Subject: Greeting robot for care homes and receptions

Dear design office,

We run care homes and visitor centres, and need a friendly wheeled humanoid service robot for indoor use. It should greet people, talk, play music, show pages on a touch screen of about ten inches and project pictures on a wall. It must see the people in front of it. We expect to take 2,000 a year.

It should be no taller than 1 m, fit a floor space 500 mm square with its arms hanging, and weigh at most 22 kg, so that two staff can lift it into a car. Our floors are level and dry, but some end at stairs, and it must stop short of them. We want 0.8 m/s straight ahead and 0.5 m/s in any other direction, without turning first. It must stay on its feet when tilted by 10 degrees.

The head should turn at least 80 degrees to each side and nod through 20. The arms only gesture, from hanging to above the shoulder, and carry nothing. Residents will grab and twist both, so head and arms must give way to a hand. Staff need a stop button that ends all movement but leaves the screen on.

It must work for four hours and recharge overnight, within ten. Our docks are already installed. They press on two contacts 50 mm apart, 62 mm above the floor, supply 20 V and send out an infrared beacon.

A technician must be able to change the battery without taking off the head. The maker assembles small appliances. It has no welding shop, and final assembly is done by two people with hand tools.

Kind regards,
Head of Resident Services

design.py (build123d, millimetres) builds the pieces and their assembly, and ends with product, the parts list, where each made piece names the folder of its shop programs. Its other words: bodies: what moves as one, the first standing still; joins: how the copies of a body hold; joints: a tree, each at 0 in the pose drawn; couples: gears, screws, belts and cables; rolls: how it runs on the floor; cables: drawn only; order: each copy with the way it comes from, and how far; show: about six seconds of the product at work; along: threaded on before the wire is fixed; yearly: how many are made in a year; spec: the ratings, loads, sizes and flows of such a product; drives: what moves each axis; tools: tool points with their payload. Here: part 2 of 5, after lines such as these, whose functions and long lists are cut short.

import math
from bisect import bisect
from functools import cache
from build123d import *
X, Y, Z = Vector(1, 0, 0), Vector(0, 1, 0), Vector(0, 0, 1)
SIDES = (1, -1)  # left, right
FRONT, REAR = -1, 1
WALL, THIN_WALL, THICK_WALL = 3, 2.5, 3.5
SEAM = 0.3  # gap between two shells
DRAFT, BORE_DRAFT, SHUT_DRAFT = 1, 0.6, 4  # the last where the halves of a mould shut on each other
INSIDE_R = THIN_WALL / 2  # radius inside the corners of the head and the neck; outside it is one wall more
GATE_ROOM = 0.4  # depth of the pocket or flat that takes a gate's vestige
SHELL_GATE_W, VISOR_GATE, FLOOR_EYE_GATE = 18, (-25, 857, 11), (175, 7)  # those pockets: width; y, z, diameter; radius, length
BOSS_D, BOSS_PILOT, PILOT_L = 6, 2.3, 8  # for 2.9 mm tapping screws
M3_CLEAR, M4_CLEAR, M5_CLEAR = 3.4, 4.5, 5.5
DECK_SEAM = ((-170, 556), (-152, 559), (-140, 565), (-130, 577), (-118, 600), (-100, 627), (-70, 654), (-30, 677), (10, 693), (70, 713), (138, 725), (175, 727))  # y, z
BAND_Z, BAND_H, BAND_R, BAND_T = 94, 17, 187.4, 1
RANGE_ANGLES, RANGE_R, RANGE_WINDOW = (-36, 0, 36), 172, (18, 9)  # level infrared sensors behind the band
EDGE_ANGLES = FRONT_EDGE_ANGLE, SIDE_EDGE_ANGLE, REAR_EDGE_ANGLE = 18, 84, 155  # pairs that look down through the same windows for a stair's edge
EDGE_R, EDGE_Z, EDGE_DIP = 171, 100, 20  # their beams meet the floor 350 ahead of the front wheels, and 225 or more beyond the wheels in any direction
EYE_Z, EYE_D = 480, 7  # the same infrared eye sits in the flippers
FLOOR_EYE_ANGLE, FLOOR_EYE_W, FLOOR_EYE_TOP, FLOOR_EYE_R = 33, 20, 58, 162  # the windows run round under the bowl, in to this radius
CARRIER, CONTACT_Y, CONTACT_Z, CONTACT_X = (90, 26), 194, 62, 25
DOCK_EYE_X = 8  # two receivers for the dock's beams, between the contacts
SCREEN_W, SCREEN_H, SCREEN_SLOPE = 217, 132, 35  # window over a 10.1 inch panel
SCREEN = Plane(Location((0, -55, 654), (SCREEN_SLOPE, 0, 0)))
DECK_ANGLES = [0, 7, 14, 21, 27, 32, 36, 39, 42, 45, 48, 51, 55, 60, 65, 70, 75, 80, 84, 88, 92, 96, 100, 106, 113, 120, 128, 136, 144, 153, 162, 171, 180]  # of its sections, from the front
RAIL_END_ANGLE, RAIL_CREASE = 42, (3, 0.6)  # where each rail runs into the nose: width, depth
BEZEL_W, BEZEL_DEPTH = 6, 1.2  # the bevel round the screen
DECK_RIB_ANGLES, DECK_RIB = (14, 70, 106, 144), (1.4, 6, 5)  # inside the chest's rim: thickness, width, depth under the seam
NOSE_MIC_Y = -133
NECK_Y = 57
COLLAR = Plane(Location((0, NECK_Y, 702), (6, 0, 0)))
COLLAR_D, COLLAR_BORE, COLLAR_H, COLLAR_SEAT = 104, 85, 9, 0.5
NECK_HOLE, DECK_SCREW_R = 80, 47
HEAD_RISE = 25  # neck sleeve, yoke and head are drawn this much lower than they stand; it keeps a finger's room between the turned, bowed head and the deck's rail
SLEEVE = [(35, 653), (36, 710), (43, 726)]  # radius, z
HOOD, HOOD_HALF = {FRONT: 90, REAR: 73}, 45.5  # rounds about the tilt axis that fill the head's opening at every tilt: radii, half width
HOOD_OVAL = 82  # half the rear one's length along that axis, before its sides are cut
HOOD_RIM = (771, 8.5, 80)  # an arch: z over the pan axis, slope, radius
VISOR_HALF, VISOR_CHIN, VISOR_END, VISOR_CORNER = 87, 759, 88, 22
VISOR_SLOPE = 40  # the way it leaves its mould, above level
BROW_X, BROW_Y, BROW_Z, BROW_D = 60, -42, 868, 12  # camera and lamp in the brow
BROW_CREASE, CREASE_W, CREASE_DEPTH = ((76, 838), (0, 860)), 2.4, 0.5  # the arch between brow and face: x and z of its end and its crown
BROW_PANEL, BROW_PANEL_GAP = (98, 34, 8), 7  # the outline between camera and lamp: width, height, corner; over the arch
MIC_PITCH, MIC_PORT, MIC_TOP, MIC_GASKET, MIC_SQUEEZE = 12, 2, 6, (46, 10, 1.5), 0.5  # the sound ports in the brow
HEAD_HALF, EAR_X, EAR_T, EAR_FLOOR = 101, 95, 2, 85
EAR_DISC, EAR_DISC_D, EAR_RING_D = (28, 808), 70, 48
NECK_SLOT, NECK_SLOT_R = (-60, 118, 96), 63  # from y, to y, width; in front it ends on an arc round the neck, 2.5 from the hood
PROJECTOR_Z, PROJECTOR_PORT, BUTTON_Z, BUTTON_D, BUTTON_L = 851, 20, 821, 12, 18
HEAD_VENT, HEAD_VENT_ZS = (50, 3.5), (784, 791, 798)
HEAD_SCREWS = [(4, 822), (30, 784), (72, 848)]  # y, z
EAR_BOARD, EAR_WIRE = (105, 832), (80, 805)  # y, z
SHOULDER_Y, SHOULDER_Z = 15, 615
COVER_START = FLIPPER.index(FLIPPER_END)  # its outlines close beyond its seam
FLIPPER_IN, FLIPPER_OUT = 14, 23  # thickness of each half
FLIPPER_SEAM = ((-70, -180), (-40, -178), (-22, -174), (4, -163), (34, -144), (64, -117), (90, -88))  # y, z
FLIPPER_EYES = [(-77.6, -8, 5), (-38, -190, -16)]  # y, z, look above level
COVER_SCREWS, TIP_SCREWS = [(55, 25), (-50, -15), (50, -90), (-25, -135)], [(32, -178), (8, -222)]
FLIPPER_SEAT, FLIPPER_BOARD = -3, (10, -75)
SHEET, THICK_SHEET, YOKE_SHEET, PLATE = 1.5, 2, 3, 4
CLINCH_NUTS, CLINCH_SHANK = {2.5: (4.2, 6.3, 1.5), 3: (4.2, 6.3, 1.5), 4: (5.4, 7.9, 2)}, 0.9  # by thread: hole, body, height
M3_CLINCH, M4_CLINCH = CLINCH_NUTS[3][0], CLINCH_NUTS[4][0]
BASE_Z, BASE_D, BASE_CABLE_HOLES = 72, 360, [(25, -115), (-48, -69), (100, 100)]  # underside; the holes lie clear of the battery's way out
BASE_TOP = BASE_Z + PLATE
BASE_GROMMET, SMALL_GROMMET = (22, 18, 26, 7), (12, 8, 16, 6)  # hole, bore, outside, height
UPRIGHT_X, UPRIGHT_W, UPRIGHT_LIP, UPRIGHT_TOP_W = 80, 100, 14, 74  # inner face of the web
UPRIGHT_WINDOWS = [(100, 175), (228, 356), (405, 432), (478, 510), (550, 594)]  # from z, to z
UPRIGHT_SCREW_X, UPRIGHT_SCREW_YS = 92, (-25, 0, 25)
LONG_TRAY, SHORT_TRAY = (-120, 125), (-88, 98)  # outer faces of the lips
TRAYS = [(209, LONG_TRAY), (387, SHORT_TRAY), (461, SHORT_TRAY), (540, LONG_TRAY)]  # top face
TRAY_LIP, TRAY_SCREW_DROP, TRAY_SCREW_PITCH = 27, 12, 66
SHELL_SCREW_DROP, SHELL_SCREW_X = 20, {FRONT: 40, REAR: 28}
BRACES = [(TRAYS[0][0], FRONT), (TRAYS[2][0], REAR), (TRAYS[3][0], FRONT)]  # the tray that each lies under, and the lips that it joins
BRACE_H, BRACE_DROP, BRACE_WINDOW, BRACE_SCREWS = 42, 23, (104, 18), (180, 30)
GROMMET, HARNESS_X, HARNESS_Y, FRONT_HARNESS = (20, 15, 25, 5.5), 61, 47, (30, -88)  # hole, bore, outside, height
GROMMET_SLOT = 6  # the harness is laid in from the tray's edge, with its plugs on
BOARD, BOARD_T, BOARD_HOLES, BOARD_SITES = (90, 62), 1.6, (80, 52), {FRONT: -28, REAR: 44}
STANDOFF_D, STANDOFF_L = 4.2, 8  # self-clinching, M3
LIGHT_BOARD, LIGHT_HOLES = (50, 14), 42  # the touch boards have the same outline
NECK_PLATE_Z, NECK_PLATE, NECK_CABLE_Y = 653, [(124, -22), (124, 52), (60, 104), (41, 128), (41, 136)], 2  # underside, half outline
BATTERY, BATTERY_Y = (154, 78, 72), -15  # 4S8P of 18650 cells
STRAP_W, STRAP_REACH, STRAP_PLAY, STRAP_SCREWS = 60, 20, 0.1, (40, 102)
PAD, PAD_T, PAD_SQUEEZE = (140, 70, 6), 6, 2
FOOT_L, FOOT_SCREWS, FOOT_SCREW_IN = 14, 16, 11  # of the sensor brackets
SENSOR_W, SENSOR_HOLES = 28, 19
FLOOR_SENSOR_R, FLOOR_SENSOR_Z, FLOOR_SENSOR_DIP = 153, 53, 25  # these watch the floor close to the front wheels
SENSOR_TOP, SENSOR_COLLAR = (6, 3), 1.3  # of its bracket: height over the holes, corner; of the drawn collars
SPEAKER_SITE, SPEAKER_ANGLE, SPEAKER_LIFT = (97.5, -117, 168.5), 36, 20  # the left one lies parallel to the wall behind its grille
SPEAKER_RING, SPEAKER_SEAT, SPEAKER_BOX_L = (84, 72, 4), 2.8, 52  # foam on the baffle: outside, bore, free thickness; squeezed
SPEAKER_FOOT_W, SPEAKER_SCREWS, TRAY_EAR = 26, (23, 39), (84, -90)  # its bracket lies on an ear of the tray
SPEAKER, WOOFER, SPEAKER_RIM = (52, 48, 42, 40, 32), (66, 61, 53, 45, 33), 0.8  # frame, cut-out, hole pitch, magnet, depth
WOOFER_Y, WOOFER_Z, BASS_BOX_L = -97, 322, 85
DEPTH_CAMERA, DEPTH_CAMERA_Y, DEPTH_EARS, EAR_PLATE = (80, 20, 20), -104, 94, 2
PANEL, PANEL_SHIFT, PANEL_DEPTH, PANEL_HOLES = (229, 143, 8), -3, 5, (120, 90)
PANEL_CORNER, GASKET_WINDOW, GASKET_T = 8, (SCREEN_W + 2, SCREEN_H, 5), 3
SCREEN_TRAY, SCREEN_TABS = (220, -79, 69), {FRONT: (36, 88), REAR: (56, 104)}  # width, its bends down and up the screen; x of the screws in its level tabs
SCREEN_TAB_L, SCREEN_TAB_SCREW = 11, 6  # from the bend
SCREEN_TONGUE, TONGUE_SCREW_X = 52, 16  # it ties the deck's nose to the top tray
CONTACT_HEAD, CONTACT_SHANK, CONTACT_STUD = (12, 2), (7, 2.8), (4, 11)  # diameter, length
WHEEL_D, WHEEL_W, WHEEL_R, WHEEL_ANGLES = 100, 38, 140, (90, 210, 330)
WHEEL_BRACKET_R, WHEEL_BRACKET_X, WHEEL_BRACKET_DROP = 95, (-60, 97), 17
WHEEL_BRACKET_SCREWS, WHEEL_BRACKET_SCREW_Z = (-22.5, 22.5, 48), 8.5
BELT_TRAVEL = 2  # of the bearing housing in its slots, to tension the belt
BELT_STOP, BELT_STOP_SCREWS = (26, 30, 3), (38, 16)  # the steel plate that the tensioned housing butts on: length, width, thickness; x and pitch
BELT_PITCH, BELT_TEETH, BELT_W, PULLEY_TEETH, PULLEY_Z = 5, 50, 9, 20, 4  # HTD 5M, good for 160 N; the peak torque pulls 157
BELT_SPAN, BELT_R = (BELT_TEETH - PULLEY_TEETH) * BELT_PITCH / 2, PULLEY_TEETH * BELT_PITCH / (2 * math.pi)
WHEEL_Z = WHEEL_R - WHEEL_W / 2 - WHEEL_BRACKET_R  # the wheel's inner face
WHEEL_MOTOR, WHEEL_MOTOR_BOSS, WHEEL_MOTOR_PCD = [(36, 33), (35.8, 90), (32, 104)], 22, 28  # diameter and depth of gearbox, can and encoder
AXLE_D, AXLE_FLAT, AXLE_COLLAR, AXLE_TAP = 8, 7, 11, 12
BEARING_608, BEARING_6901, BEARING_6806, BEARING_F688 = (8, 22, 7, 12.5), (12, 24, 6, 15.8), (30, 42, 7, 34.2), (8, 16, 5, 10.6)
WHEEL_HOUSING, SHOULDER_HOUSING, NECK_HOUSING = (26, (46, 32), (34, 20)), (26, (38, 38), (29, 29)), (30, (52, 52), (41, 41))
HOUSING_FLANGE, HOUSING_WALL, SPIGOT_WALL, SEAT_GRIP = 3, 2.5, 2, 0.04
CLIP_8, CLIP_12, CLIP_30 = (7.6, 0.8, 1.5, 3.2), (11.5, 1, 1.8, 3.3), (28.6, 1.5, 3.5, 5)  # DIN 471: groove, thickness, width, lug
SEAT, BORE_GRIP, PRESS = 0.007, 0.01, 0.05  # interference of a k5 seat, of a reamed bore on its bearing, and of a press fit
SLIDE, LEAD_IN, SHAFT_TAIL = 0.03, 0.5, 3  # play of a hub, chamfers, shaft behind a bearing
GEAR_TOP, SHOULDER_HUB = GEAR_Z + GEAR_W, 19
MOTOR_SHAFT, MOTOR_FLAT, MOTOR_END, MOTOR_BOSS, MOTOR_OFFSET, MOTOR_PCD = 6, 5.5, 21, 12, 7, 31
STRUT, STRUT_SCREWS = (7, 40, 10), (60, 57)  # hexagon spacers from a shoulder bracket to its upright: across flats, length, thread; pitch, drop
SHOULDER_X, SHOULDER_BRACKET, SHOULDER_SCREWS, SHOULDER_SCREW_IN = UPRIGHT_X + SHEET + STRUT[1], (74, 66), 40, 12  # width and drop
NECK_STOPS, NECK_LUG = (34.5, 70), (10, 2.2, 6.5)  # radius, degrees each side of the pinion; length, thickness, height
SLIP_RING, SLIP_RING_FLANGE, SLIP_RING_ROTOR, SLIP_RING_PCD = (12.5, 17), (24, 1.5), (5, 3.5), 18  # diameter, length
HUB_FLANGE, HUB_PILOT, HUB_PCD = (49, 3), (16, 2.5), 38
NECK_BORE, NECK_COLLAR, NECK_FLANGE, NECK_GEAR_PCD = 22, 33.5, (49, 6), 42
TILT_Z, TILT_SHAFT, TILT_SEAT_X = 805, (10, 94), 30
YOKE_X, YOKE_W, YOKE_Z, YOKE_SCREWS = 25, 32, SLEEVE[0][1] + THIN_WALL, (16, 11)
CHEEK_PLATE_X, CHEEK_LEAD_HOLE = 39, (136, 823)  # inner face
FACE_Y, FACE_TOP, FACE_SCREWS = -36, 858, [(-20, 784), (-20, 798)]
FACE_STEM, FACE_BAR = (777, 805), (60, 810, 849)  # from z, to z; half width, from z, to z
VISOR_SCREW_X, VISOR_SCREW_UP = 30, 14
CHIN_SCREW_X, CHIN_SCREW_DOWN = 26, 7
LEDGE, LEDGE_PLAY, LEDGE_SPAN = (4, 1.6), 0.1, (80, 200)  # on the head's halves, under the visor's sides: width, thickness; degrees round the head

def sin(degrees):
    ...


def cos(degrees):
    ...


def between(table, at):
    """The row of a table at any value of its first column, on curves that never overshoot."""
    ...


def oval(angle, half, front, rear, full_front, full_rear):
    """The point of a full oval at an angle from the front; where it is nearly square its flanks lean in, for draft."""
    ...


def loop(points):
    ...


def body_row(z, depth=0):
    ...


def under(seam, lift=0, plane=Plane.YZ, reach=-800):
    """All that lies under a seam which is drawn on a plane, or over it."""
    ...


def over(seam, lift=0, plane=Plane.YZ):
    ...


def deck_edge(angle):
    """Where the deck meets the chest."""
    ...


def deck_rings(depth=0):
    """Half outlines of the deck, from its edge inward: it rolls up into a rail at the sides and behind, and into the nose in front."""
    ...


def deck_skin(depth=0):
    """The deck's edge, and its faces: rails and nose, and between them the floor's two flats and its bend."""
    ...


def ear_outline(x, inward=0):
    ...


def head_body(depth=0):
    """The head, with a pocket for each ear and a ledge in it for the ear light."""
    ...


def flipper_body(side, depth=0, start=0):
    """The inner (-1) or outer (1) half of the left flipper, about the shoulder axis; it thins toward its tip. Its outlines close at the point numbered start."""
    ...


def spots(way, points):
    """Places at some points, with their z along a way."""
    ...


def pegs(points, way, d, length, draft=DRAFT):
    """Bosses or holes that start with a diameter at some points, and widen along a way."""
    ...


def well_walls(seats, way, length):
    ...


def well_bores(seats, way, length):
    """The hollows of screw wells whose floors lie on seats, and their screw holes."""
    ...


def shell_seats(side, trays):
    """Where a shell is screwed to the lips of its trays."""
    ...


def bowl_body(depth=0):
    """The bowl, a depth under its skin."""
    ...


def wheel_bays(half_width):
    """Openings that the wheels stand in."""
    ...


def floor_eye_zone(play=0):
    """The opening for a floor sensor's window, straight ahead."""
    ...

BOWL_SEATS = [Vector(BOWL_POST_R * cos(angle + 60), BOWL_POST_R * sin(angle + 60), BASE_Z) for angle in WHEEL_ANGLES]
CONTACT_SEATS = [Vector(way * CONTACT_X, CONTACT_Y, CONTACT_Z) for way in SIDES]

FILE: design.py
DOCK_EYE_SEATS = [Vector(way * DOCK_EYE_X, CONTACT_Y, CONTACT_Z) for way in SIDES]


def carrier_body(depth=0):
    with BuildPart() as block:
        with BuildSketch(Plane.XZ.offset(depth - CONTACT_Y)):
            with Locations((0, CONTACT_Z)):
                RectangleRounded(CARRIER[0] - 2 * depth, CARRIER[1] - 2 * depth, 5 - depth)
        extrude(amount=24, taper=-DRAFT)
    return block.part


def make_contact_carrier():
    with BuildPart() as carrier:
        add(carrier_body())
        fillet(carrier.edges().group_by(Axis.Y)[-1], 1)
        add(carrier_body(WALL), mode=Mode.SUBTRACT)
        add(bowl_body(-0.05), mode=Mode.SUBTRACT)
        add(pegs(CONTACT_SEATS, -Y, CONTACT_SHANK[0] + 0.2, WALL + 1, 0) + pegs(DOCK_EYE_SEATS, -Y, EYE_D + 0.1, WALL + 1, 0), mode=Mode.SUBTRACT)
    return carrier.part


def make_floor_window():
    with BuildPart() as window:
        add(floor_eye_zone(0.1))
        add(bowl_body(), mode=Mode.INTERSECT)
        add(bowl_body(THIN_WALL), mode=Mode.SUBTRACT)
    return window.part


DECK_SEATS = [Vector(DECK_SCREW_R * cos(angle), NECK_Y + DECK_SCREW_R * sin(angle), NECK_PLATE_Z + THICK_SHEET) for angle in range(45, 360, 90)]


SCREEN_TRAY_Z = -PANEL_DEPTH - PANEL[2]
TONGUE_SEATS = [Vector(way * TONGUE_SCREW_X, LONG_TRAY[0], TRAYS[-1][0] - SHELL_SCREW_DROP) for way in SIDES]


def screen_seats():
    """Where the screen tray's tabs bear on the deck's bosses: the front ones are bent up, the rear ones down."""
    bends = {FRONT: (SCREEN_TRAY[1], SCREEN_TRAY_Z + SHEET, -SHEET), REAR: (SCREEN_TRAY[2], SCREEN_TRAY_Z - 2 * SHEET, 2 * SHEET)}
    return [SCREEN.from_local_coords((way * x, up, depth)) + Y * side * SCREEN_TAB_SCREW + Z * rise for side, (up, depth, rise) in bends.items() for x in SCREEN_TABS[side] for way in SIDES]


def nose_mic():
    """Where the microphone lies under the nose."""
    line = sorted((ring[0].Y, ring[0].Z) for ring in deck_rings())
    return Vector(0, NOSE_MIC_Y, between(line, NOSE_MIC_Y)[0] - WALL)


def deck_posts():
    with BuildPart() as posts:
        add(well_walls(DECK_SEATS, Z, 60))
        split(bisect_by=COLLAR.offset(-WALL / 2), keep=Keep.BOTTOM)
    return posts.part


def screen_bosses():
    """The tray is drawn up against them, which squeezes the gasket by a third."""
    middle, bosses = Shell(deck_skin(WALL / 2)[1]), []
    for seat in screen_seats():
        top, normal = middle.find_intersection_points(Axis(seat, Z))[0]
        boss = pegs([seat], Z, BOSS_D, top.Z - seat.Z + BOSS_D)[0]
        bosses.append(boss.split(Plane(top, z_dir=normal if normal.Z > 0 else -normal), Keep.BOTTOM))
    return bosses


def screen_pilots():
    return pegs(screen_seats(), Z, BOSS_PILOT, PILOT_L + 0.6, 0)


def deck_ribs():
    """They hang from the rim, just inside the chest: they centre the deck on it, and back its upper edge."""
    (thick, wide, drop), ribs, middle = DECK_RIB, [], Shell(deck_skin(WALL / 2)[1])
    for angle in DECK_RIB_ANGLES:
        edge = deck_rings(WALL / 2)[0][DECK_ANGLES.index(angle)]
        out = Vector(*tuple(deck_edge(angle + 1) - deck_edge(angle - 1))[:2]).cross(Z).normalized()
        low, step = edge.Z - drop, edge.Z + 1
        face = min((Vector(*oval(angle, *body_row(z, WALL + SEAM))) - edge).dot(out) for z in (low, edge.Z))
        roof = [(u, middle.find_intersection_points(Axis(edge + out * u, Z))[0][0].Z) for u in (-1, -2.5, -5, face - wide)]
        outline = [(face - wide + 0.5, low), (face - 1, low), (face, low + 2), (face + 0.1, step), (-0.3, step), *roof]
        sides = [Wire.make_polygon([Vector(edge.X, edge.Y, z) + out * u + out.cross(Z) * way * (thick / 2 + (z - low) * sin(BORE_DRAFT)) for u, z in outline]) for way in SIDES]
        ribs.append(Solid.make_loft(sides, ruled=True))
    return ribs + [rib.mirror(Plane.YZ) for rib in ribs]


def rail_creases():
    """A shallow vee at the end of each rail; it fades out at the seam and at the floor."""
    k, (width, depth), sections = DECK_ANGLES.index(RAIL_END_ANGLE), RAIL_CREASE, []
    for ring, inner, share in zip(deck_rings()[1:-1], deck_rings(1)[1:-1], (-0.3, 0.8, 1, 1, 1, 0.8, -0.3)):
        down, across = inner[k] - ring[k], (ring[k + 1] - ring[k - 1]).normalized()
        root = ring[k] + down * depth * share
        sections.append(Wire.make_polygon([root, *[root - down * 2 * depth + across * way * width for way in SIDES]]))
    crease = Solid.make_loft(sections)
    return [crease, crease.mirror(Plane.YZ)]


def deck_recesses():
    """The collar's seat with the screw wells in it, the screen's bevel and the rails' creases."""
    with BuildPart() as recesses:
        add(pegs([COLLAR.origin - Z * COLLAR_H], Z, COLLAR_D + 0.6, 2 * COLLAR_H))
        split(bisect_by=COLLAR.offset(-COLLAR_SEAT))
        add(well_bores(DECK_SEATS, Z, 60))
        for out in (-BEZEL_W / 2, BEZEL_W + 1):
            with BuildSketch(SCREEN.offset(BEZEL_DEPTH * (out / BEZEL_W - 1))):
                RectangleRounded(SCREEN_W + 2 * out, SCREEN_H + 2 * out, BEZEL_W + out / 2)
        loft(ruled=True)
        add(rail_creases())
    return recesses.part


def deck_openings():
    """For the screen, the neck and the microphone."""
    with BuildPart() as openings:
        with BuildSketch(Plane.XY.offset(DECK_SEAM[0][1])):
            with Locations((0, SCREEN.origin.Y)):
                RectangleRounded(SCREEN_W, SCREEN_H * cos(SCREEN_SLOPE), 2)
            with Locations((0, NECK_Y)):
                Circle(NECK_HOLE / 2)
            with Locations((0, NOSE_MIC_Y)):
                Circle(3.05)
        extrude(amount=200)
    return openings.part


def make_deck():
    (edge, top), (inner_edge, underside) = deck_skin(), deck_skin(WALL)
    with BuildPart() as deck:
        add(Solid(Shell([*top, *underside, *Shell.make_loft([edge, inner_edge], ruled=True).faces()])))
        add(deck_posts())
        add(deck_ribs() + screen_bosses())
        add(screen_pilots(), mode=Mode.SUBTRACT)
        add(deck_recesses(), mode=Mode.SUBTRACT)
        add(deck_openings(), mode=Mode.SUBTRACT)
    return deck.part


def make_collar():
    inner, outer = COLLAR_BORE / 2, COLLAR_D / 2
    with BuildPart() as collar:
        with BuildSketch(Plane.XZ) as section:
            Polygon((inner, 0), (outer, 0), (outer - 1.5, COLLAR_H), (inner + 0.3, COLLAR_H), align=None)
            fillet(section.vertices().group_by(Axis.Y)[-1], 3)
            Polygon((inner + 2, 0), (outer - 2, 0), (outer - 3.4, COLLAR_H - 2.2), (inner + 2.3, COLLAR_H - 2.2), align=None, mode=Mode.SUBTRACT)
        revolve(axis=Axis.Z)
    return collar.part


YOKE_SEATS = [Vector(a * YOKE_SCREWS[0], b * YOKE_SCREWS[1]) for a in SIDES for b in SIDES]


def sleeve_body(depth=0):
    """The neck, and on it the hood: a ball with flat sides in front, and a smaller oval behind."""
    (foot, waist, flare), front, half = SLEEVE, HOOD[FRONT] - depth, HOOD_HALF - depth
    r, plan = flare[0] - 0.7 * depth, Plane.XY.offset(foot[1])
    slim = half - (flare[1] - foot[1]) * sin(BORE_DRAFT)
    with BuildPart() as rear:
        with BuildSketch(Plane(Z * TILT_Z, X, -Y)):
            Ellipse(HOOD_OVAL - depth, HOOD[REAR] - depth)
            Rectangle(2 * HOOD_OVAL, front, align=(Align.CENTER, Align.MIN), mode=Mode.INTERSECT)
        revolve(axis=Axis(Z * TILT_Z, X))
        with BuildSketch(plan):
            Rectangle(2 * slim - 1.5, front + 10, align=(Align.CENTER, Align.MIN))
        extrude(amount=TILT_Z - foot[1], taper=-BORE_DRAFT, mode=Mode.INTERSECT)
    with BuildPart() as sleeve:
        with BuildSketch(Plane.XZ) as section:
            with BuildLine():
                neck = Polyline((front, TILT_Z), (0, TILT_Z), (0, foot[1] + depth), (foot[0] - depth, foot[1] + depth), (waist[0] - depth, waist[1] + 0.3 * depth), (r, TILT_Z - math.sqrt(front**2 - r**2)))
                RadiusArc(neck @ 1, neck @ 0, -front)
            make_face()
            fillet(section.vertices().sort_by(Axis.Y)[2], 20)
        revolve(axis=Axis.Z)
        with BuildSketch(plan):
            with Locations((0, -front / 2)):
                SlotCenterToCenter(front, 2 * slim, rotation=90)
        extrude(amount=TILT_Z - foot[1] + 1, taper=-BORE_DRAFT, mode=Mode.INTERSECT)
        add(rear.part)
    return sleeve.part


def under_hood_rim():
    z, slope, r = HOOD_RIM
    return Location((0, 0, z), (slope - 90, 0, 0)) * Solid.make_cylinder(r, 4 * r, Plane((0, r, -2 * r), Y, Z))


def inside_corners(part, least=30):
    """The edges at which two walls meet in a hollow, by more than an angle."""
    def hollow(edge):
        ways = [face.normal_at(edge @ 0.5) for face in part.faces() if edge in face.edges()]
        return ways[0].get_angle(ways[-1]) > least and part.is_inside(edge @ 0.5 + (ways[0] - ways[-1]) / 5)
    return part.edges().filter_by(hollow)


def make_neck_sleeve():
    with BuildPart() as sleeve:
        add(sleeve_body())
        add(under_hood_rim(), mode=Mode.INTERSECT)
        add(sleeve_body(THIN_WALL), mode=Mode.SUBTRACT)
        fillet(inside_corners(sleeve.part), INSIDE_R)
        fillet(sleeve.edges().group_by(Axis.Z)[0], INSIDE_R + THIN_WALL)
        with BuildSketch(Plane.XY.offset(SLEEVE[0][1])):
            Circle(NECK_BORE / 2)
            with Locations(*YOKE_SEATS):
                Circle(M3_CLEAR / 2)
        extrude(amount=THIN_WALL, mode=Mode.SUBTRACT)
    return sleeve.part


VISOR_PULL = Vector(0, -cos(VISOR_SLOPE), sin(VISOR_SLOPE))
VISOR_UP = Vector(0, sin(VISOR_SLOPE), cos(VISOR_SLOPE))
BROW_TAB = Vector(0, FACE_Y + 2 * SHEET, FACE_TOP) + VISOR_PULL * 2 * SHEET + VISOR_UP * VISOR_SCREW_UP  # the microphone array lies on it, under the visor's bosses
VISOR_SEATS = [BROW_TAB + X * way * VISOR_SCREW_X + VISOR_PULL * EAR_PLATE for way in SIDES]
CHIN_TAB = Vector(0, FACE_Y - SHEET, FACE_STEM[0]) - VISOR_PULL * SHEET - VISOR_UP * CHIN_SCREW_DOWN
CHIN_SEATS = [CHIN_TAB + X * way * CHIN_SCREW_X for way in SIDES]
MIC_XS = [(k - 1.5) * MIC_PITCH for k in range(4)]
MIC_DUCTS = [BROW_TAB + X * x + VISOR_PULL * (MIC_TOP + MIC_GASKET[2] - MIC_SQUEEZE) for x in MIC_XS]
BROW_PORTS = [Vector(way * BROW_X, BROW_Y, BROW_Z) for way in SIDES]


def drafted(width, length, corner):
    """A rounded rectangle across the head's seam, whose edges over the seam have draft toward both halves."""
    half = [(0, -length / 2), *[(width / 2, way * (length - width * sin(DRAFT)) / 2) for way in (-1, 1)], (0, length / 2)]
    with BuildSketch() as outline:
        Polygon(*half, *[(-u, v) for u, v in half[2:0:-1]], align=None)
        fillet([v for v in outline.vertices() if abs(v.X) > 1], corner)
    return outline.sketch


def visor_zone(play=0):
    """What the visor takes of the head: from the chin over the crown, between the cheeks."""
    lower, upper = (drafted(2 * (VISOR_HALF - play), length, VISOR_CORNER - play) for length in (200, 180))
    with BuildPart() as zone:
        with BuildSketch(Plane.XZ.offset(-5)):
            with Locations((0, VISOR_CHIN + play + 100)):
                add(lower)
        extrude(amount=125)
        with BuildSketch(Plane.XY.offset(TILT_Z + 10)):
            with Locations((0, VISOR_END - play - 90)):
                add(upper)
        extrude(amount=110)
        extrude(Face(loop(ear_outline(-HEAD_HALF, -6))), amount=2 * HEAD_HALF, dir=X, mode=Mode.SUBTRACT)
    return zone.part


def visor_gate_pocket(grown=0):
    """In the cheeks' edges, level with the visor's gate."""
    (y, z, d), reach = VISOR_GATE, VISOR_HALF + GATE_ROOM + grown
    return pegs([(-reach, y, z)], X, d + 2 * grown, 2 * reach, 0)


def brow_crease(depth=CREASE_DEPTH, wider=0):
    """Shallow grooves, the arch and the panel over it, swept along the way that the visor leaves its mould."""
    view, (end, crown) = Plane((0, 0, 0), X, VISOR_PULL), BROW_CREASE
    marks = [min((p for p, _ in head_body().find_intersection_points(Axis((x, 0, z), Y))), key=lambda p: p.Y) for x, z in (end, crown)]
    (u, low), (_, high) = (tuple(view.to_local_coords(p))[:2] for p in marks)
    with BuildPart() as crease:
        with BuildSketch(view.offset(marks[0].dot(VISOR_PULL) - 5)):
            SlotArc(Edge.make_three_point_arc((u, low), (0, high), (-u, low)), CREASE_W + wider)
            with Locations((0, high + BROW_PANEL_GAP + BROW_PANEL[1] / 2)):
                for grown, mode in ((CREASE_W / 2 + wider, Mode.ADD), (-CREASE_W / 2 - wider, Mode.SUBTRACT)):
                    RectangleRounded(BROW_PANEL[0] + grown, BROW_PANEL[1] + grown, BROW_PANEL[2] + grown / 2, mode=mode)
        extrude(amount=60)
        add(head_body(depth), mode=Mode.SUBTRACT)
    return crease.part


def make_visor():
    """It is screwed to the face plate at the brow and at the chin. Each microphone has a duct of its own to the outside."""
    chin = max((p - CHIN_SEATS[0]).dot(VISOR_PULL) for p, _ in head_body(THIN_WALL).find_intersection_points(Axis(CHIN_SEATS[0], VISOR_PULL)))
    with BuildPart() as room:
        add(head_body(THIN_WALL))
        add(pegs(VISOR_SEATS + MIC_DUCTS, VISOR_PULL, BOSS_D, 30) + pegs(CHIN_SEATS, VISOR_PULL, BOSS_D, 40, BORE_DRAFT), mode=Mode.SUBTRACT)
    with BuildPart() as visor:
        add(head_body())
        add(visor_zone(SEAM), mode=Mode.INTERSECT)
        add(room.part, mode=Mode.SUBTRACT)
        add(pegs(VISOR_SEATS, VISOR_PULL, BOSS_PILOT, 16 - EAR_PLATE, 0) + pegs([p - VISOR_PULL * 12 for p in BROW_PORTS], VISOR_PULL, BROW_D + 0.1, 24, 0), mode=Mode.SUBTRACT)
        add(pegs(MIC_DUCTS, VISOR_PULL, MIC_PORT, 20, -BORE_DRAFT) + pegs(CHIN_SEATS, VISOR_PULL, BOSS_PILOT + 0.1, chin - 1, -DRAFT / 2), mode=Mode.SUBTRACT)
        add(brow_crease(), mode=Mode.SUBTRACT)
    return visor.part


def make_microphone_gasket():
    with BuildPart() as gasket:
        with BuildSketch():
            RectangleRounded(*MIC_GASKET[:2], 2)
            cut_circles([(x, 0) for x in MIC_XS], MIC_PORT + 1)
        extrude(amount=MIC_GASKET[2])
    return gasket.part


def head_openings(grown=0):
    """For the neck, and at the back for the projector, the power button and the air."""
    start, end, width = NECK_SLOT
    slot, vent = drafted(width + 2 * grown, end - start + 2 * grown, width / 2 - 2), drafted(*(size + 2 * grown for size in HEAD_VENT), 1)
    with BuildPart() as openings:
        with BuildSketch(Plane.XY.offset(VISOR_CHIN - 60)):
            with Locations((0, (start + end) / 2)):
                add(slot)
            with Locations((0, NECK_Y)):
                Circle(NECK_SLOT_R + grown, mode=Mode.INTERSECT)
        extrude(amount=75)
        with BuildSketch(Plane.XZ.offset(-135)):
            with Locations((0, PROJECTOR_Z)):
                Circle(PROJECTOR_PORT / 2 + grown)
            with Locations((0, BUTTON_Z)):
                Circle(BUTTON_D / 2 - 1.5 + grown)
            with Locations(*[(0, z) for z in HEAD_VENT_ZS]):
                add(vent)
        extrude(amount=-80)
    return openings.part


HEAD_SEATS = [Vector(CHEEK_PLATE_X + THICK_SHEET, y, z) for y, z in HEAD_SCREWS]
EAR_BOARD_SEATS = [Vector(EAR_FLOOR, EAR_BOARD[0] + way * LIGHT_HOLES / 2 * cos(45), EAR_BOARD[1] + way * LIGHT_HOLES / 2 * sin(45)) for way in SIDES]


def visor_ledge():
    """It lies under the visor's side from the chin to the crown, and takes a push on the face."""
    (width, thick), (start, end), middle = LEDGE, LEDGE_SPAN, Vector(VISOR_HALF - SEAM, NECK_Y, TILT_Z + 10)
    rays = [Vector(0, *polar(1, [start + (end - start) * k / 15])[0]) for k in range(-1, 17)]
    edge = [max((p for p, _ in head_body(THIN_WALL).find_intersection_points(Axis(middle, ray))), key=ray.dot) for ray in rays]
    section = [(-width, LEDGE_PLAY + 0.1), (0.5, LEDGE_PLAY), (5, thick - 0.2), (5, thick + 0.4), (-width, thick + 0.2)]  # x from the visor's edge, depth under it
    return Solid.make_loft([Wire.make_polygon([p + X * x + X.cross(after - before).normalized() * depth for x, depth in section]) for before, p, after in zip(edge, edge[1:], edge[2:])])


@cache
def make_head_left():
    with BuildPart() as room:
        add(head_body(THIN_WALL))
        add(well_walls(HEAD_SEATS, X, EAR_FLOOR - HEAD_SEATS[0].X - 1) + pegs([p - X * 11 for p in EAR_BOARD_SEATS], X, BOSS_D, 10), mode=Mode.SUBTRACT)
    with BuildPart() as half:
        add(head_body())
        split(bisect_by=Plane.YZ.offset(SEAM / 3))
        add(visor_zone() + visor_gate_pocket(), mode=Mode.SUBTRACT)
        add(head_openings(), mode=Mode.SUBTRACT)
        add(room.part, mode=Mode.SUBTRACT)
        add(visor_ledge())
        add(well_bores(HEAD_SEATS, X, EAR_FLOOR - HEAD_SEATS[0].X) + pegs(EAR_BOARD_SEATS, -X, BOSS_PILOT, 9, 0) + pegs([(EAR_FLOOR + 1, *EAR_WIRE)], -X, 9, 5, 0), mode=Mode.SUBTRACT)
        for x, radius in ((EAR_FLOOR, INSIDE_R), (EAR_FLOOR - THIN_WALL, INSIDE_R + THIN_WALL), (EAR_X - THIN_WALL / 2, THIN_WALL)):  # round the ear's pocket
            fillet(half.edges().filter_by_position(Axis.X, x - 0.01, x + 0.01).sort_by(SortBy.LENGTH)[-1], radius)
    return half.part


def make_head_right():
    return mirror(make_head_left(), Plane.YZ)


def make_ear_light():
    with BuildPart() as light:
        extrude(Face(loop(ear_outline(-EAR_T / 2, 0.25))), amount=EAR_T, dir=X)
        add(pegs([(-EAR_T, *EAR_DISC)], X, 6.1, 2 * EAR_T, 0), mode=Mode.SUBTRACT)  # for the microphone
        split(bisect_by=Plane.XZ.offset(-light.part.bounding_box().min.Y - GATE_ROOM), keep=Keep.BOTTOM)  # a flat for the gate
    return light.part


@cache
def make_ear_disc_left():
    y, z = EAR_DISC
    with BuildPart() as disc:
        with BuildSketch(Plane.YZ):
            with Locations((y, z)):
                Circle(EAR_DISC_D / 2)
            Polygon((y - 8, z + 60), (y - 2, z + 30), (y + 30, z - 12), (y + 26, z - 60), (y - 70, z - 60), (y - 70, z + 60), align=None)
        extrude(amount=EAR_T)
        extrude(Face(loop(ear_outline(-1, 0.6))), amount=EAR_T + 2, dir=X, mode=Mode.INTERSECT)
        with BuildSketch(Plane.YZ.offset(EAR_T)):  # rings round the middle
            with Locations((y, z)):
                for d, mode in ((58, Mode.ADD), (54, Mode.SUBTRACT), (42, Mode.ADD), (38, Mode.SUBTRACT), (24, Mode.ADD)):
                    Circle(d / 2, mode=mode)
        extrude(amount=1)
        with BuildSketch(Plane.YZ):
            with Locations((y, z)):
                Circle(1)
                with PolarLocations(EAR_RING_D / 2, 36):
                    Circle(0.9)
        extrude(amount=EAR_T + 1, mode=Mode.SUBTRACT)
    return disc.part


def make_ear_disc_right():
    return mirror(make_ear_disc_left(), Plane.YZ)


HUB_SEATS = [Vector(-FLIPPER_IN, HUB_PCD / 2 * cos(angle), HUB_PCD / 2 * sin(angle)) for angle in range(0, 360, 90)]
FLIPPER_BOARD_SEATS = [Vector(FLIPPER_SEAT, FLIPPER_BOARD[0], FLIPPER_BOARD[1] + way * LIGHT_HOLES / 2) for way in SIDES]


def flipper_seats(screws):
    return [Vector(FLIPPER_SEAT, *p) for p in screws]

def flipper_eyes():
    """Each infrared eye's place on the leading edge, and the way it looks."""
    return [(Vector(0, y, z), Vector(0, -cos(up), sin(up))) for y, z, up in FLIPPER_EYES]


def eye_notches(side):
    return [Solid.make_cylinder(EYE_D / 2 + 0.05, 12, Plane(at - way * 7, X * -side, way)) for at, way in flipper_eyes()]


@cache
def make_flipper_body_left():
    seats = flipper_seats(COVER_SCREWS + TIP_SCREWS)
    with BuildPart() as room:
        add(flipper_body(-1, THICK_WALL))
        add(well_walls(seats, -X, 15) + pegs([p + X * 11 for p in HUB_SEATS] + FLIPPER_BOARD_SEATS, -X, BOSS_D, 15), mode=Mode.SUBTRACT)
    with BuildPart() as body:
        add(flipper_body(-1))
        add(room.part, mode=Mode.SUBTRACT)
        add(well_bores(seats, -X, 15) + eye_notches(-1), mode=Mode.SUBTRACT)
        add(pegs([p - X for p in HUB_SEATS], X, BOSS_PILOT, 13, 0) + pegs(FLIPPER_BOARD_SEATS, -X, BOSS_PILOT, 8.6, 0) + pegs([X * (-FLIPPER_IN - 1)], X, HUB_PILOT[0] + 0.2, 6, 0), mode=Mode.SUBTRACT)
    return body.part


def flipper_outer(screws, rest, start=0):
    """The part of a flipper's outer half that is left beside the rest, with its bosses."""
    seats = flipper_seats(screws)
    heights = [max(point.X for point, _ in flipper_body(1).find_intersection_points(Axis(p, X))) - p.X for p in seats]
    with BuildPart() as shell:
        add(flipper_body(1, 0, start))
        add(flipper_body(1, THIN_WALL, start), mode=Mode.SUBTRACT)
        add([pegs([p], X, BOSS_D, high - THIN_WALL / 2)[0] for p, high in zip(seats, heights)])
        add(eye_notches(1) + pegs(seats, X, BOSS_PILOT, PILOT_L, 0), mode=Mode.SUBTRACT)
        add([pegs([p + X * PILOT_L], X, BOSS_PILOT, high - PILOT_L - THIN_WALL - 0.5, -DRAFT)[0] for p, high in zip(seats, heights)], mode=Mode.SUBTRACT)
        add(rest, mode=Mode.SUBTRACT)
    return shell.part


@cache
def make_flipper_cover_left():
    return flipper_outer(COVER_SCREWS, under(FLIPPER_SEAM, SEAM), COVER_START)


@cache
def make_flipper_tip_left():
    return flipper_outer(TIP_SCREWS, over(FLIPPER_SEAM, -SEAM))


def make_flipper_body_right():
    return mirror(make_flipper_body_left(), Plane.YZ)


def make_flipper_cover_right():
    return mirror(make_flipper_cover_left(), Plane.YZ)


def make_flipper_tip_right():
    return mirror(make_flipper_tip_left(), Plane.YZ)


def grid(across, along, x=0, y=0):
    return [(x + a * across / 2, y + b * along / 2) for a in SIDES for b in SIDES]


def polar(r, angles, x=0, y=0):
    return [(x + r * cos(angle), y + r * sin(angle)) for angle in angles]


def both_sides(half):
    return [*half, *[(-u, v) for u, v in half[::-1]]]


def moved(frame, points):
    return [(frame * Pos(*p)).position for p in points]


def cut_circles(points, d):
    with Locations(*[tuple(p)[:2] for p in points]):
        Circle(d / 2, mode=Mode.SUBTRACT)


def cut_slots(points, d, travel):
    """Round holes that are drawn out along x by a travel."""
    if not travel:
        return cut_circles(points, d)
    with Locations(*points):
        SlotCenterToCenter(travel, d, mode=Mode.SUBTRACT)


def cut_holes(points, way, d, depth=THICK_SHEET + 0.5):
    with Locations(*spots(way, points)):
        Hole(d / 2, depth)


def flange(start, end, out, up, length, t=SHEET, angle=90):
    """A flange bent up from a sheet's edge on a radius of one thickness; start and end lie on the face that is inside the bend."""
    start, end = Vector(start), Vector(end)
    edge, axis = Face(Wire.make_polygon([start, end, end - up * t, start - up * t])), Axis(start + up * t, out.cross(up))
    return [Solid.revolve(edge, angle, axis), Solid.extrude(edge.rotate(axis, angle), (out * cos(angle) + up * sin(angle)) * length)]


def radial(angle, r, z):
    """A frame on the base that looks outward along its z, with its y up."""
    return Plane((r * cos(angle), r * sin(angle), z), (-sin(angle), cos(angle), 0), (cos(angle), sin(angle), 0)).location


def facing(way, point):
    """A place at a point that looks along a level or sloping way, with its x level."""
    return Plane(point, Z.cross(way), way).location


def sensor_foot(z, dip=0):
    """The axis of the bend at the foot of a bracket whose sensor looks down by a dip from a height; with z level and y up."""
    return Pos(0, (BASE_TOP + 2 * SHEET * (1 - sin(dip)) - z) / cos(dip), -2 * SHEET) * Rot(-dip, 0, 0)


AHEAD = 270
WHEEL_FRAMES = [radial(angle, WHEEL_BRACKET_R, WHEEL_D / 2) for angle in WHEEL_ANGLES]
BAND_SENSORS = [("Sensor bracket", radial(AHEAD + angle, RANGE_R, BAND_Z), sensor_foot(BAND_Z)) for angle in RANGE_ANGLES]  # bracket, its frame, and that of its foot in it
BAND_SENSORS += [("Edge bracket", radial(AHEAD + way * angle, EDGE_R, EDGE_Z) * Rot(EDGE_DIP, 0, 0), sensor_foot(EDGE_Z, EDGE_DIP)) for angle in EDGE_ANGLES for way in SIDES]
FLOOR_SENSOR_FRAMES = [radial(AHEAD + way * FLOOR_EYE_ANGLE, FLOOR_SENSOR_R, FLOOR_SENSOR_Z) * Rot(FLOOR_SENSOR_DIP, 0, 0) * Rot(0, 0, 180) for way in SIDES]
SPEAKER_FRAMES = [facing((-Y).rotate(Axis.X, -SPEAKER_LIFT).rotate(Axis.Z, way * SPEAKER_ANGLE), (way * SPEAKER_SITE[0], *SPEAKER_SITE[1:])) for way in SIDES]
SHOULDER_FRAMES = {side: Plane((side * SHOULDER_X, SHOULDER_Y, SHOULDER_Z), Y * side, X * side).location for side in SIDES}
PAN_FRAME = Location((0, NECK_Y, NECK_PLATE_Z), (0, 0, 180))
HEAD_FRAME = Pos(0, 0, HEAD_RISE)  # TILT_FRAME and WORM_FRAME lie in it
TILT_FRAME = Plane((YOKE_X + YOKE_SHEET + GEAR_TOP, NECK_Y, TILT_Z), -Z, -X).location
WHEEL_BRACKET_SEATS = [(x, BASE_Z - THICK_SHEET - WHEEL_D / 2, WHEEL_BRACKET_SCREW_Z) for x in WHEEL_BRACKET_SCREWS]
UPRIGHT_SEATS = [(side * UPRIGHT_SCREW_X, SHOULDER_Y + y) for side in SIDES for y in UPRIGHT_SCREW_YS]
SHOULDER_SEATS = [(way * SHOULDER_SCREWS / 2, NECK_PLATE_Z + THICK_SHEET - SHOULDER_Z, -SHOULDER_SCREW_IN) for way in SIDES]
SLIP_RING_SEATS = polar(SLIP_RING_PCD / 2, (90, 210, 330))
SENSOR_SEATS = polar(SENSOR_HOLES / 2, (0, 180))
STRAP_SEATS = grid(*STRAP_SCREWS, 0, BATTERY_Y)
STRUT_SEATS = [(way * STRUT_SCREWS[0] / 2, -STRUT_SCREWS[1]) for way in SIDES]
FLOOR_WEB = (BASE_Z - 2 * SHEET - FLOOR_SENSOR_Z + SHEET * sin(FLOOR_SENSOR_DIP)) / cos(FLOOR_SENSOR_DIP)  # from a floor sensor up to its bracket's bend
FLOOR_FOOT = Pos(0, -FLOOR_WEB, SHEET) * Rot(FLOOR_SENSOR_DIP, 0, 0)  # on the axis of that bend, with z level and y down
FLOOR_FOOT_SEATS = [(way * FOOT_SCREWS / 2, -SHEET, FOOT_SCREW_IN - 2 * SHEET) for way in SIDES]
FOOT_SEATS = [(way * FOOT_SCREWS / 2, -SHEET, 2 * SHEET - FOOT_SCREW_IN) for way in SIDES]
SPEAKER_WEB = (TRAYS[0][0] - SHEET - SPEAKER_SITE[2] + 2 * SHEET * sin(SPEAKER_LIFT)) / cos(SPEAKER_LIFT)  # from a speaker up to its bracket's bend
SPEAKER_FOOT = Pos(0, SPEAKER_WEB, -2 * SHEET) * Rot(SPEAKER_LIFT, 0, 0)  # on the axis of that bend, with z level and y up
SPEAKER_FOOT_SEATS = [(0, 2 * SHEET, -reach) for reach in SPEAKER_SCREWS]
SPEAKER_TRAY_SEATS = [(p.X, p.Y) for frame in SPEAKER_FRAMES for p in moved(frame * SPEAKER_FOOT, SPEAKER_FOOT_SEATS)]


def make_base_plate():
    """Of steel, to keep the centre of mass low: the robot drives on level floors, and must still stand when it is tilted by 10 degrees."""
    with BuildPart() as plate:
        with BuildSketch(Plane.XY.offset(BASE_Z)):
            Circle(BASE_D / 2)
            add(wheel_bays(WHEEL_D / 2 - 2), mode=Mode.SUBTRACT)
            cut_circles(BASE_CABLE_HOLES, BASE_GROMMET[0])
            cut_circles([p for frame in WHEEL_FRAMES for p in moved(frame, WHEEL_BRACKET_SEATS)] + BOWL_SEATS + UPRIGHT_SEATS + STRAP_SEATS, 4)  # tapped
            cut_circles([p for _, frame, foot in BAND_SENSORS for p in moved(frame * foot, FOOT_SEATS)], 3)  # tapped
            cut_circles([p for frame in FLOOR_SENSOR_FRAMES for p in moved(frame * FLOOR_FOOT, FLOOR_FOOT_SEATS)], 3)  # tapped
        extrude(amount=PLATE)
    return plate.part


def sensor_bracket(z, dip=0):
    half, foot = SENSOR_W / 2, sensor_foot(z, dip)
    with BuildPart() as bracket:
        with BuildSketch() as web:
            Polygon(*both_sides([(half, foot.position.Y), (half, SENSOR_TOP[0])]), align=None)
            fillet(web.vertices().group_by(Axis.Y)[-1], SENSOR_TOP[1])
        extrude(amount=-SHEET)
        add(pegs(SENSOR_SEATS, -Z, 3 + SHEET, SHEET + SENSOR_COLLAR, 0))
        cut_holes(SENSOR_SEATS, Z, 3, SHEET + SENSOR_COLLAR)  # tapped
        add(flange(*[(end * half, foot.position.Y, -SHEET) for end in SIDES], -Y, -Z, FOOT_L, angle=90 - dip))
        cut_holes(moved(foot, FOOT_SEATS), Y.rotate(Axis.X, -dip), M3_CLEAR)
    return bracket.part


def make_sensor_bracket():
    return sensor_bracket(BAND_Z)


def make_edge_bracket():
    return sensor_bracket(EDGE_Z, EDGE_DIP)


def make_floor_bracket():
    """It hangs under the base plate, and aims its sensor down at the floor."""
    half = SENSOR_W / 2 + 1
    with BuildPart() as bracket:
        with BuildSketch() as web:
            Polygon(*both_sides([(half, -FLOOR_WEB), (half, SENSOR_TOP[0])]), align=None)
            fillet(web.vertices().group_by(Axis.Y)[-1], SENSOR_TOP[1])
            cut_circles(SENSOR_SEATS, M3_CLINCH)
        extrude(amount=-SHEET)
        add(flange((-half, -FLOOR_WEB, 0), (half, -FLOOR_WEB, 0), -Y, Z, FOOT_L - 1, angle=90 - FLOOR_SENSOR_DIP))
        cut_holes(moved(FLOOR_FOOT, FLOOR_FOOT_SEATS), Y.rotate(Axis.X, FLOOR_SENSOR_DIP), M3_CLEAR)
    return bracket.part


def make_speaker_bracket():
    """A baffle: the box shuts in the back of the cone, and a foam ring seals its front to the duct behind the grille."""
    _, cut_out, pitch, *_ = SPEAKER
    with BuildPart() as bracket:
        with BuildSketch() as web:
            Circle(SPEAKER_RING[0] / 2)
            Rectangle(SPEAKER_FOOT_W, SPEAKER_WEB, align=(Align.CENTER, Align.MIN))
            fillet(web.vertices().filter_by_position(Axis.Y, 1, SPEAKER_WEB - 1), 3)
            cut_circles([(0, 0)], cut_out)
            cut_circles(grid(pitch, pitch), M3_CLINCH)
        extrude(amount=-SHEET)
        add(flange(*[(end * SPEAKER_FOOT_W / 2, SPEAKER_WEB, -SHEET) for end in SIDES], Y, -Z, SPEAKER_SCREWS[-1] + 6, angle=90 - SPEAKER_LIFT))
        cut_holes(moved(SPEAKER_FOOT, SPEAKER_FOOT_SEATS), Y.rotate(Axis.X, SPEAKER_LIFT), M3_CLEAR)
    return bracket.part


def make_speaker_ring():
    return ring(*SPEAKER_RING)


BATTERY_Z = BASE_TOP + PAD_T - PAD_SQUEEZE


def make_battery_strap():
    """One hooks over each long edge of the pack, so that only the rear one comes off to let it out."""
    half, top, low = BATTERY[1] / 2 + STRAP_PLAY, BATTERY_Z + BATTERY[2], BASE_TOP + 2 * SHEET
    with BuildPart() as strap:
        with BuildSketch(Plane.XY.offset(top)):
            with Locations((0, half - SHEET - STRAP_REACH / 2)):
                Rectangle(STRAP_W, STRAP_REACH)
        extrude(amount=SHEET)
        add(flange(*[(end * STRAP_W / 2, half - SHEET, top) for end in SIDES], Y, -Z, top - SHEET - low))
        add(flange(*[(end * STRAP_W / 2, half + SHEET, low) for end in SIDES], -Z, Y, FOOT_L + 3))
        cut_holes([(*p, BASE_TOP) for p in grid(*STRAP_SCREWS)[::2]], Z, M4_CLEAR)
    return strap.part


def make_battery_pad():
    with BuildPart() as pad:
        with BuildSketch():
            RectangleRounded(*PAD)
        extrude(amount=PAD_T)
    return pad.part


def brace_seats(top):
    """x and z of the screws of the brace under a tray, the left ones first."""
    return grid(*BRACE_SCREWS, 0, top - BRACE_DROP)


def make_cross_brace():
    """Two screws at each end make a stiff corner with an upright's lip. A driver passes its window to the front shells."""
    with BuildPart() as brace:
        with BuildSketch():
            RectangleRounded(2 * (UPRIGHT_X + SHEET + UPRIGHT_LIP), BRACE_H, 3)
            SlotOverall(*BRACE_WINDOW, mode=Mode.SUBTRACT)
            cut_circles(grid(*BRACE_SCREWS), M3_CLEAR)
        extrude(amount=SHEET)
    return brace.part


def make_upright():
    """The same on both sides."""
    half, low, top, face = UPRIGHT_W / 2 - 2 * SHEET, BASE_TOP + 2 * SHEET, NECK_PLATE_Z - 2 * SHEET, UPRIGHT_X + SHEET
    waist = UPRIGHT_WINDOWS[-1][0] + 20
    with BuildPart() as upright:
        with BuildSketch(Plane.YZ.offset(UPRIGHT_X)) as web:
            Polygon(*both_sides([(half, low), (half, waist), (UPRIGHT_TOP_W / 2, top)]), align=None)
            fillet(web.vertices().filter_by_position(Axis.Y, waist, top - 1), 5)
            for start, end in UPRIGHT_WINDOWS:
                with Locations((0, (start + end) / 2)):
                    RectangleRounded(44, end - start, 10, mode=Mode.SUBTRACT)
            cut_circles([(way * TRAY_SCREW_PITCH / 2, z - TRAY_SCREW_DROP) for z, _ in TRAYS for way in SIDES], M3_CLEAR)
            with Locations((0, SHOULDER_Z)):
                cut_circles([(0, 0)], SLIP_RING_ROTOR[0] + 2)
                cut_circles(SLIP_RING_SEATS, CLINCH_NUTS[2.5][0])
                cut_circles(STRUT_SEATS, M4_CLEAR)
        extrude(amount=SHEET)
        for way in SIDES:
            add(flange((face, way * half, low + 6), (face, way * half, waist - 6), Y * way, X, UPRIGHT_LIP - SHEET))
            cut_holes([(x, way * UPRIGHT_W / 2, z) for top_face, _ in BRACES for x, z in brace_seats(top_face)[:2]], Y, M3_CLINCH)
        add(flange((face, -half, low), (face, half, low), -Z, X, FOOT_L + 2))
        add(flange((face, -UPRIGHT_TOP_W / 2, top), (face, UPRIGHT_TOP_W / 2, top), Z, X, FOOT_L + 2))
        cut_holes([(UPRIGHT_SCREW_X, y, BASE_TOP) for y in UPRIGHT_SCREW_YS], Z, M4_CLEAR)
        cut_holes([(UPRIGHT_SCREW_X, y, NECK_PLATE_Z) for y in UPRIGHT_SCREW_YS], Z, M3_CLINCH)
    return upright.part


def tray_seats(side, z=0):
    return [(side * (UPRIGHT_X + SHEET), SHOULDER_Y + way * TRAY_SCREW_PITCH / 2, z - TRAY_SCREW_DROP) for way in SIDES]


def grommet_sites(ends):
    """Each hole for the harness, and the angle at which its slot runs out."""
    left = [(HARNESS_X, HARNESS_Y, 90)] + [(*FRONT_HARNESS, -45)] * (ends == LONG_TRAY)
    return left + [(-x, y, 180 - angle) for x, y, angle in left]


def tray(ends):
    """A shelf between the uprights for two boards; the shells are screwed to its lips. The narrow rear lip lets a driver pass."""
    half, (front, rear) = UPRIGHT_X - 2 * SHEET, (SHOULDER_Y + way * (UPRIGHT_W / 2 - 2 * SHEET) for way in (FRONT, REAR))
    lips = {side: (SHELL_SCREW_X[side] + 7, ends[side > 0] - side * 2 * SHEET) for side in SIDES}
    long = ends == LONG_TRAY
    with BuildPart() as shelf:
        with BuildSketch() as floor:
            Polygon(*both_sides([lips[FRONT], *[TRAY_EAR] * long, (half, front), (half, rear), (BOARD[0] / 2 + 2, BOARD_SITES[REAR] + BOARD[1] / 2 + 6), lips[REAR]]), align=None)
            if long:
                fillet([corner for corner in floor.vertices() if abs(corner.Y - TRAY_EAR[1]) < 1], 6)
                cut_circles(SPEAKER_TRAY_SEATS, M3_CLINCH)
            cut_circles([p for y in BOARD_SITES.values() for p in grid(*BOARD_HOLES, 0, y)], STANDOFF_D)
            with Locations(*[Location((x, y), angle) for x, y, angle in grommet_sites(ends)]):
                Circle(GROMMET[0] / 2, mode=Mode.SUBTRACT)
                Rectangle(2 * GROMMET[0], GROMMET_SLOT, align=(Align.MIN, Align.CENTER), mode=Mode.SUBTRACT)
        extrude(amount=-SHEET)
        for side, (width, y) in lips.items():
            add(flange((side * half, front, -SHEET), (side * half, rear, -SHEET), X * side, -Z, TRAY_SCREW_DROP + 4))
            add(flange((-width, y, -SHEET), (width, y, -SHEET), Y * side, -Z, TRAY_LIP - 2 * SHEET))
            cut_holes(tray_seats(side), X, M3_CLINCH, 4)
            cut_holes(shell_seats(side, [(0, ends)]), Y, M3_CLINCH if side == REAR else 3.8)
            if long:  # for the screen tray's tongue, and behind for the driver
                cut_holes([(x, ends[side > 0], -SHELL_SCREW_DROP) for x, *_ in TONGUE_SEATS], Y, 8 if side == REAR else M3_CLEAR)
    return shelf.part


def make_long_tray():
    return tray(LONG_TRAY)


def make_short_tray():
    return tray(SHORT_TRAY)


def make_screen_tray():
    """It holds the panel up to the deck by four tabs; between the front ones its tongue runs on, and down to the top tray's lip."""
    (width, front, rear), under, tongue = SCREEN_TRAY, SCREEN_TRAY_Z - SHEET, SCREEN_TONGUE / 2
    knee = (LONG_TRAY[0] + SHEET - SCREEN.from_local_coords((0, 0, under - SHEET)).Y) / cos(SCREEN_SLOPE)
    drop = SCREEN.from_local_coords((0, knee, under - SHEET)).Z - TONGUE_SEATS[0].Z + 7
    tabs = {side: (xs[0] - 6, xs[1] + 6) for side, xs in SCREEN_TABS.items()}
    with BuildPart() as shelf:
        with BuildSketch(Plane.XY.offset(under)):
            front_edge = [(tongue, knee), (tongue, front + 3), (tabs[FRONT][0], front + 3), *[(x, front) for x in tabs[FRONT]]]
            Polygon(*both_sides([*front_edge, (width / 2, front + 30), (width / 2, rear), (tabs[REAR][0], rear), (tabs[REAR][0] - 10, rear - 10)]), align=None)
            with Locations((0, PANEL_SHIFT)):
                RectangleRounded(100, 60, 10, mode=Mode.SUBTRACT)
            cut_circles(grid(*PANEL_HOLES, 0, PANEL_SHIFT), M3_CLEAR)
        extrude(amount=SHEET)
        for way in SIDES:
            add(flange(*[(way * x, front, SCREEN_TRAY_Z) for x in tabs[FRONT]], -Y, Z, SCREEN_TAB_L, angle=SCREEN_SLOPE))
            add(flange(*[(way * x, rear, under) for x in tabs[REAR]], Y, -Z, SCREEN_TAB_L, angle=SCREEN_SLOPE))
        add(flange((-tongue, knee, under), (tongue, knee, under), -Y, -Z, drop, angle=90 - SCREEN_SLOPE))
        for seats, way, d in ((screen_seats(), Z, 3.2), (TONGUE_SEATS, Y, M3_CLINCH)):
            cut_holes([SCREEN.to_local_coords(p) for p in seats], way.rotate(Axis.X, -SCREEN_SLOPE), d)
    return shelf.part


def make_screen_gasket():
    with BuildPart() as gasket:
        with BuildSketch():
            with Locations((0, PANEL_SHIFT)):
                RectangleRounded(*PANEL[:2], PANEL_CORNER)
            with Locations((0, PANEL_SHIFT / 2)):
                RectangleRounded(*GASKET_WINDOW, mode=Mode.SUBTRACT)
        extrude(amount=GASKET_T)
    return gasket.part


def speaker_box(size, length):
    frame, cut_out, pitch, *_ = size
    with BuildPart() as box:
        with BuildSketch():
            RectangleRounded(frame + 2, frame + 2, 7)
            cut_circles(grid(pitch, pitch), M3_CLEAR)
        extrude(amount=-THIN_WALL)
        add(pegs([(0, 0, 0)], -Z, cut_out + 2 * THIN_WALL, length, -DRAFT))
        fillet(box.edges().group_by(Axis.Z)[0], 8)
        with BuildPart(mode=Mode.SUBTRACT) as room:
            add(pegs([(0, 0, 0)], -Z, cut_out, length - THIN_WALL, -DRAFT))
            fillet(room.edges().group_by(Axis.Z)[0], 8 - THIN_WALL)
        cut_holes([(0, -size[3] / 4, -length)], Z, 9, WALL)  # the lead's plug passes, and mastic then seals it
    return box.part


def make_bass_box():
    return speaker_box(WOOFER, BASS_BOX_L)


def make_speaker_box():
    return speaker_box(SPEAKER, SPEAKER_BOX_L)


def turned(*steps, bore=0):
    """A shaft of steps (diameter, from z, to z), with a lead-in at both ends."""
    with BuildPart() as shaft:
        with BuildSketch(Plane.XZ) as section:
            Polygon((bore / 2, steps[0][1]), *[(d / 2, z) for d, *ends in steps for z in ends], (bore / 2, steps[-1][2]), align=None)
            chamfer([v for k in (0, -1) for v in section.vertices().group_by(Axis.Y)[k] if v.X > 0.1], LEAD_IN)
        revolve(axis=Axis.Z)
    return shaft.part


def journal(bearing, housing, clip):
    """The steps of a shaft through both bearings of a housing, with the circlip's groove behind them."""
    d, back, groove = bearing[0] + SEAT, -housing[0], -housing[0] - clip[1] - 0.1
    return (d, groove - SHAFT_TAIL + 1, groove), (clip[0], groove, back), (d, back, THICK_SHEET)


def cut_flat(d, across, start, end):
    """A flat on the +y side of a shaft."""
    with Locations((0, across - d / 2, start)):
        Box(2 * d, d, end - start, align=(Align.CENTER, Align.MIN, Align.MIN), mode=Mode.SUBTRACT)


def d_hole(d, across):
    with BuildSketch() as hole:
        Circle(d / 2)
        with Locations((0, across - d / 2)):
            Rectangle(d, d, align=(Align.CENTER, Align.MIN), mode=Mode.SUBTRACT)
    return hole.sketch


def bearing_housing(bearing, housing, travel=0):
    """Two bored seats back to back, a flange, and a spigot that stands in the bracket."""
    (_, outside, width, _), (length, plate, pitch) = bearing, housing
    seat, barrel, taper = (outside - SEAT_GRIP) / 2, outside / 2 + HOUSING_WALL, length * sin(BORE_DRAFT)
    with BuildPart() as body:
        with BuildSketch():
            RectangleRounded(*plate, 4)
            cut_slots(grid(*pitch), M3_CLEAR, travel)
            cut_circles([(0, 0)], outside + 1)
        extrude(amount=-HOUSING_FLANGE)
        with BuildSketch(Plane.XZ) as section:
            outer = [(barrel - taper, -length), (barrel, -HOUSING_FLANGE), (outside / 2 + SPIGOT_WALL, 0), (outside / 2 + SPIGOT_WALL, THICK_SHEET)]
            inner = [(seat, THICK_SHEET), (seat, THICK_SHEET - width), (seat - 1, THICK_SHEET - width), (seat - 1 - taper, width - length), (seat, width - length), (seat, -length)]
            Polygon(*outer, *inner, align=None)
            chamfer([section.vertices().group_by(Axis.Y)[k].sort_by(Axis.X)[0] for k in (0, -1)], LEAD_IN)
        revolve(axis=Axis.Z)
    return body.part


def make_wheel_housing():
    return bearing_housing(BEARING_608, WHEEL_HOUSING, BELT_TRAVEL)


def make_shoulder_housing():
    return bearing_housing(BEARING_6901, SHOULDER_HOUSING)


def make_neck_housing():
    return bearing_housing(BEARING_6806, NECK_HOUSING)


def cut_housing_holes(bearing, housing, travel=0):
    cut_slots([(0, 0)], bearing[1] + 2 * SPIGOT_WALL + 0.2, travel)
    cut_circles(grid(*housing[2]), M3_CLINCH)


WHEEL_MOTOR_SEATS = polar(WHEEL_MOTOR_PCD / 2, range(45, 360, 90))
MOTOR_SEATS = polar(MOTOR_PCD / 2, (30, 150, 210, 330), 0, -MOTOR_OFFSET)
BELT_STOP_SEATS = [(BELT_STOP_SCREWS[0], way * BELT_STOP_SCREWS[1] / 2) for way in SIDES]
AXLE_FLAT_Z, AXLE_END = PULLEY_Z + 1, WHEEL_Z + WHEEL_W - 0.5


def make_wheel_bracket():
    """Its web runs on well past the bearing housing, so that both sides of the slot carry the wheel when the robot drops back on it."""
    (start, end), top = WHEEL_BRACKET_X, BASE_Z - WHEEL_D / 2 - 2 * THICK_SHEET
    with BuildPart() as bracket:
        with BuildSketch() as web:
            Polygon((start, -WHEEL_BRACKET_DROP), (end, -WHEEL_BRACKET_DROP), (end, top), (start, top), align=None)
            fillet(web.vertices().group_by(Axis.Y)[0], 4)
            cut_housing_holes(BEARING_608, WHEEL_HOUSING, BELT_TRAVEL)
            cut_circles(BELT_STOP_SEATS, M4_CLINCH)
            with Locations((BELT_SPAN, 0)):
                cut_circles([(0, 0)], WHEEL_MOTOR_BOSS + 0.1)
                cut_circles(WHEEL_MOTOR_SEATS, 3.2)
        extrude(amount=THICK_SHEET)
        add(flange((start, top, THICK_SHEET), (end, top, THICK_SHEET), Y, Z, FOOT_L + 3, THICK_SHEET))
        cut_holes(WHEEL_BRACKET_SEATS, -Y, M4_CLEAR)
    return bracket.part


def make_belt_stop():
    """It is pushed against the housing's flange and screwed down, so that the belt's pull goes from steel to steel."""
    length, width, t = BELT_STOP
    with BuildPart() as stop:
        with BuildSketch():
            with Locations(((WHEEL_HOUSING[1][0] + length) / 2, 0)):
                RectangleRounded(length, width, 2)
            cut_slots(BELT_STOP_SEATS, M4_CLEAR, BELT_TRAVEL)
        extrude(amount=-t)
    return stop.part


AXLE_STEPS = [*journal(BEARING_608, WHEEL_HOUSING, CLIP_8), (AXLE_COLLAR, THICK_SHEET, PULLEY_Z), (AXLE_D - SLIDE, PULLEY_Z, AXLE_END)]


def make_axle():
    with BuildPart() as axle:
        add(turned(*AXLE_STEPS))
        cut_flat(AXLE_D, AXLE_FLAT, AXLE_FLAT_Z, AXLE_END)
        cut_holes([(0, 0, AXLE_END)], Z, 4, AXLE_TAP)  # tapped
        cut_holes([(0, 0, AXLE_END)], Z, 3.3, AXLE_TAP + 2)
    return axle.part


NECK_STOP_SEATS = polar(NECK_STOPS[0], [270 + way * NECK_STOPS[1] for way in SIDES])
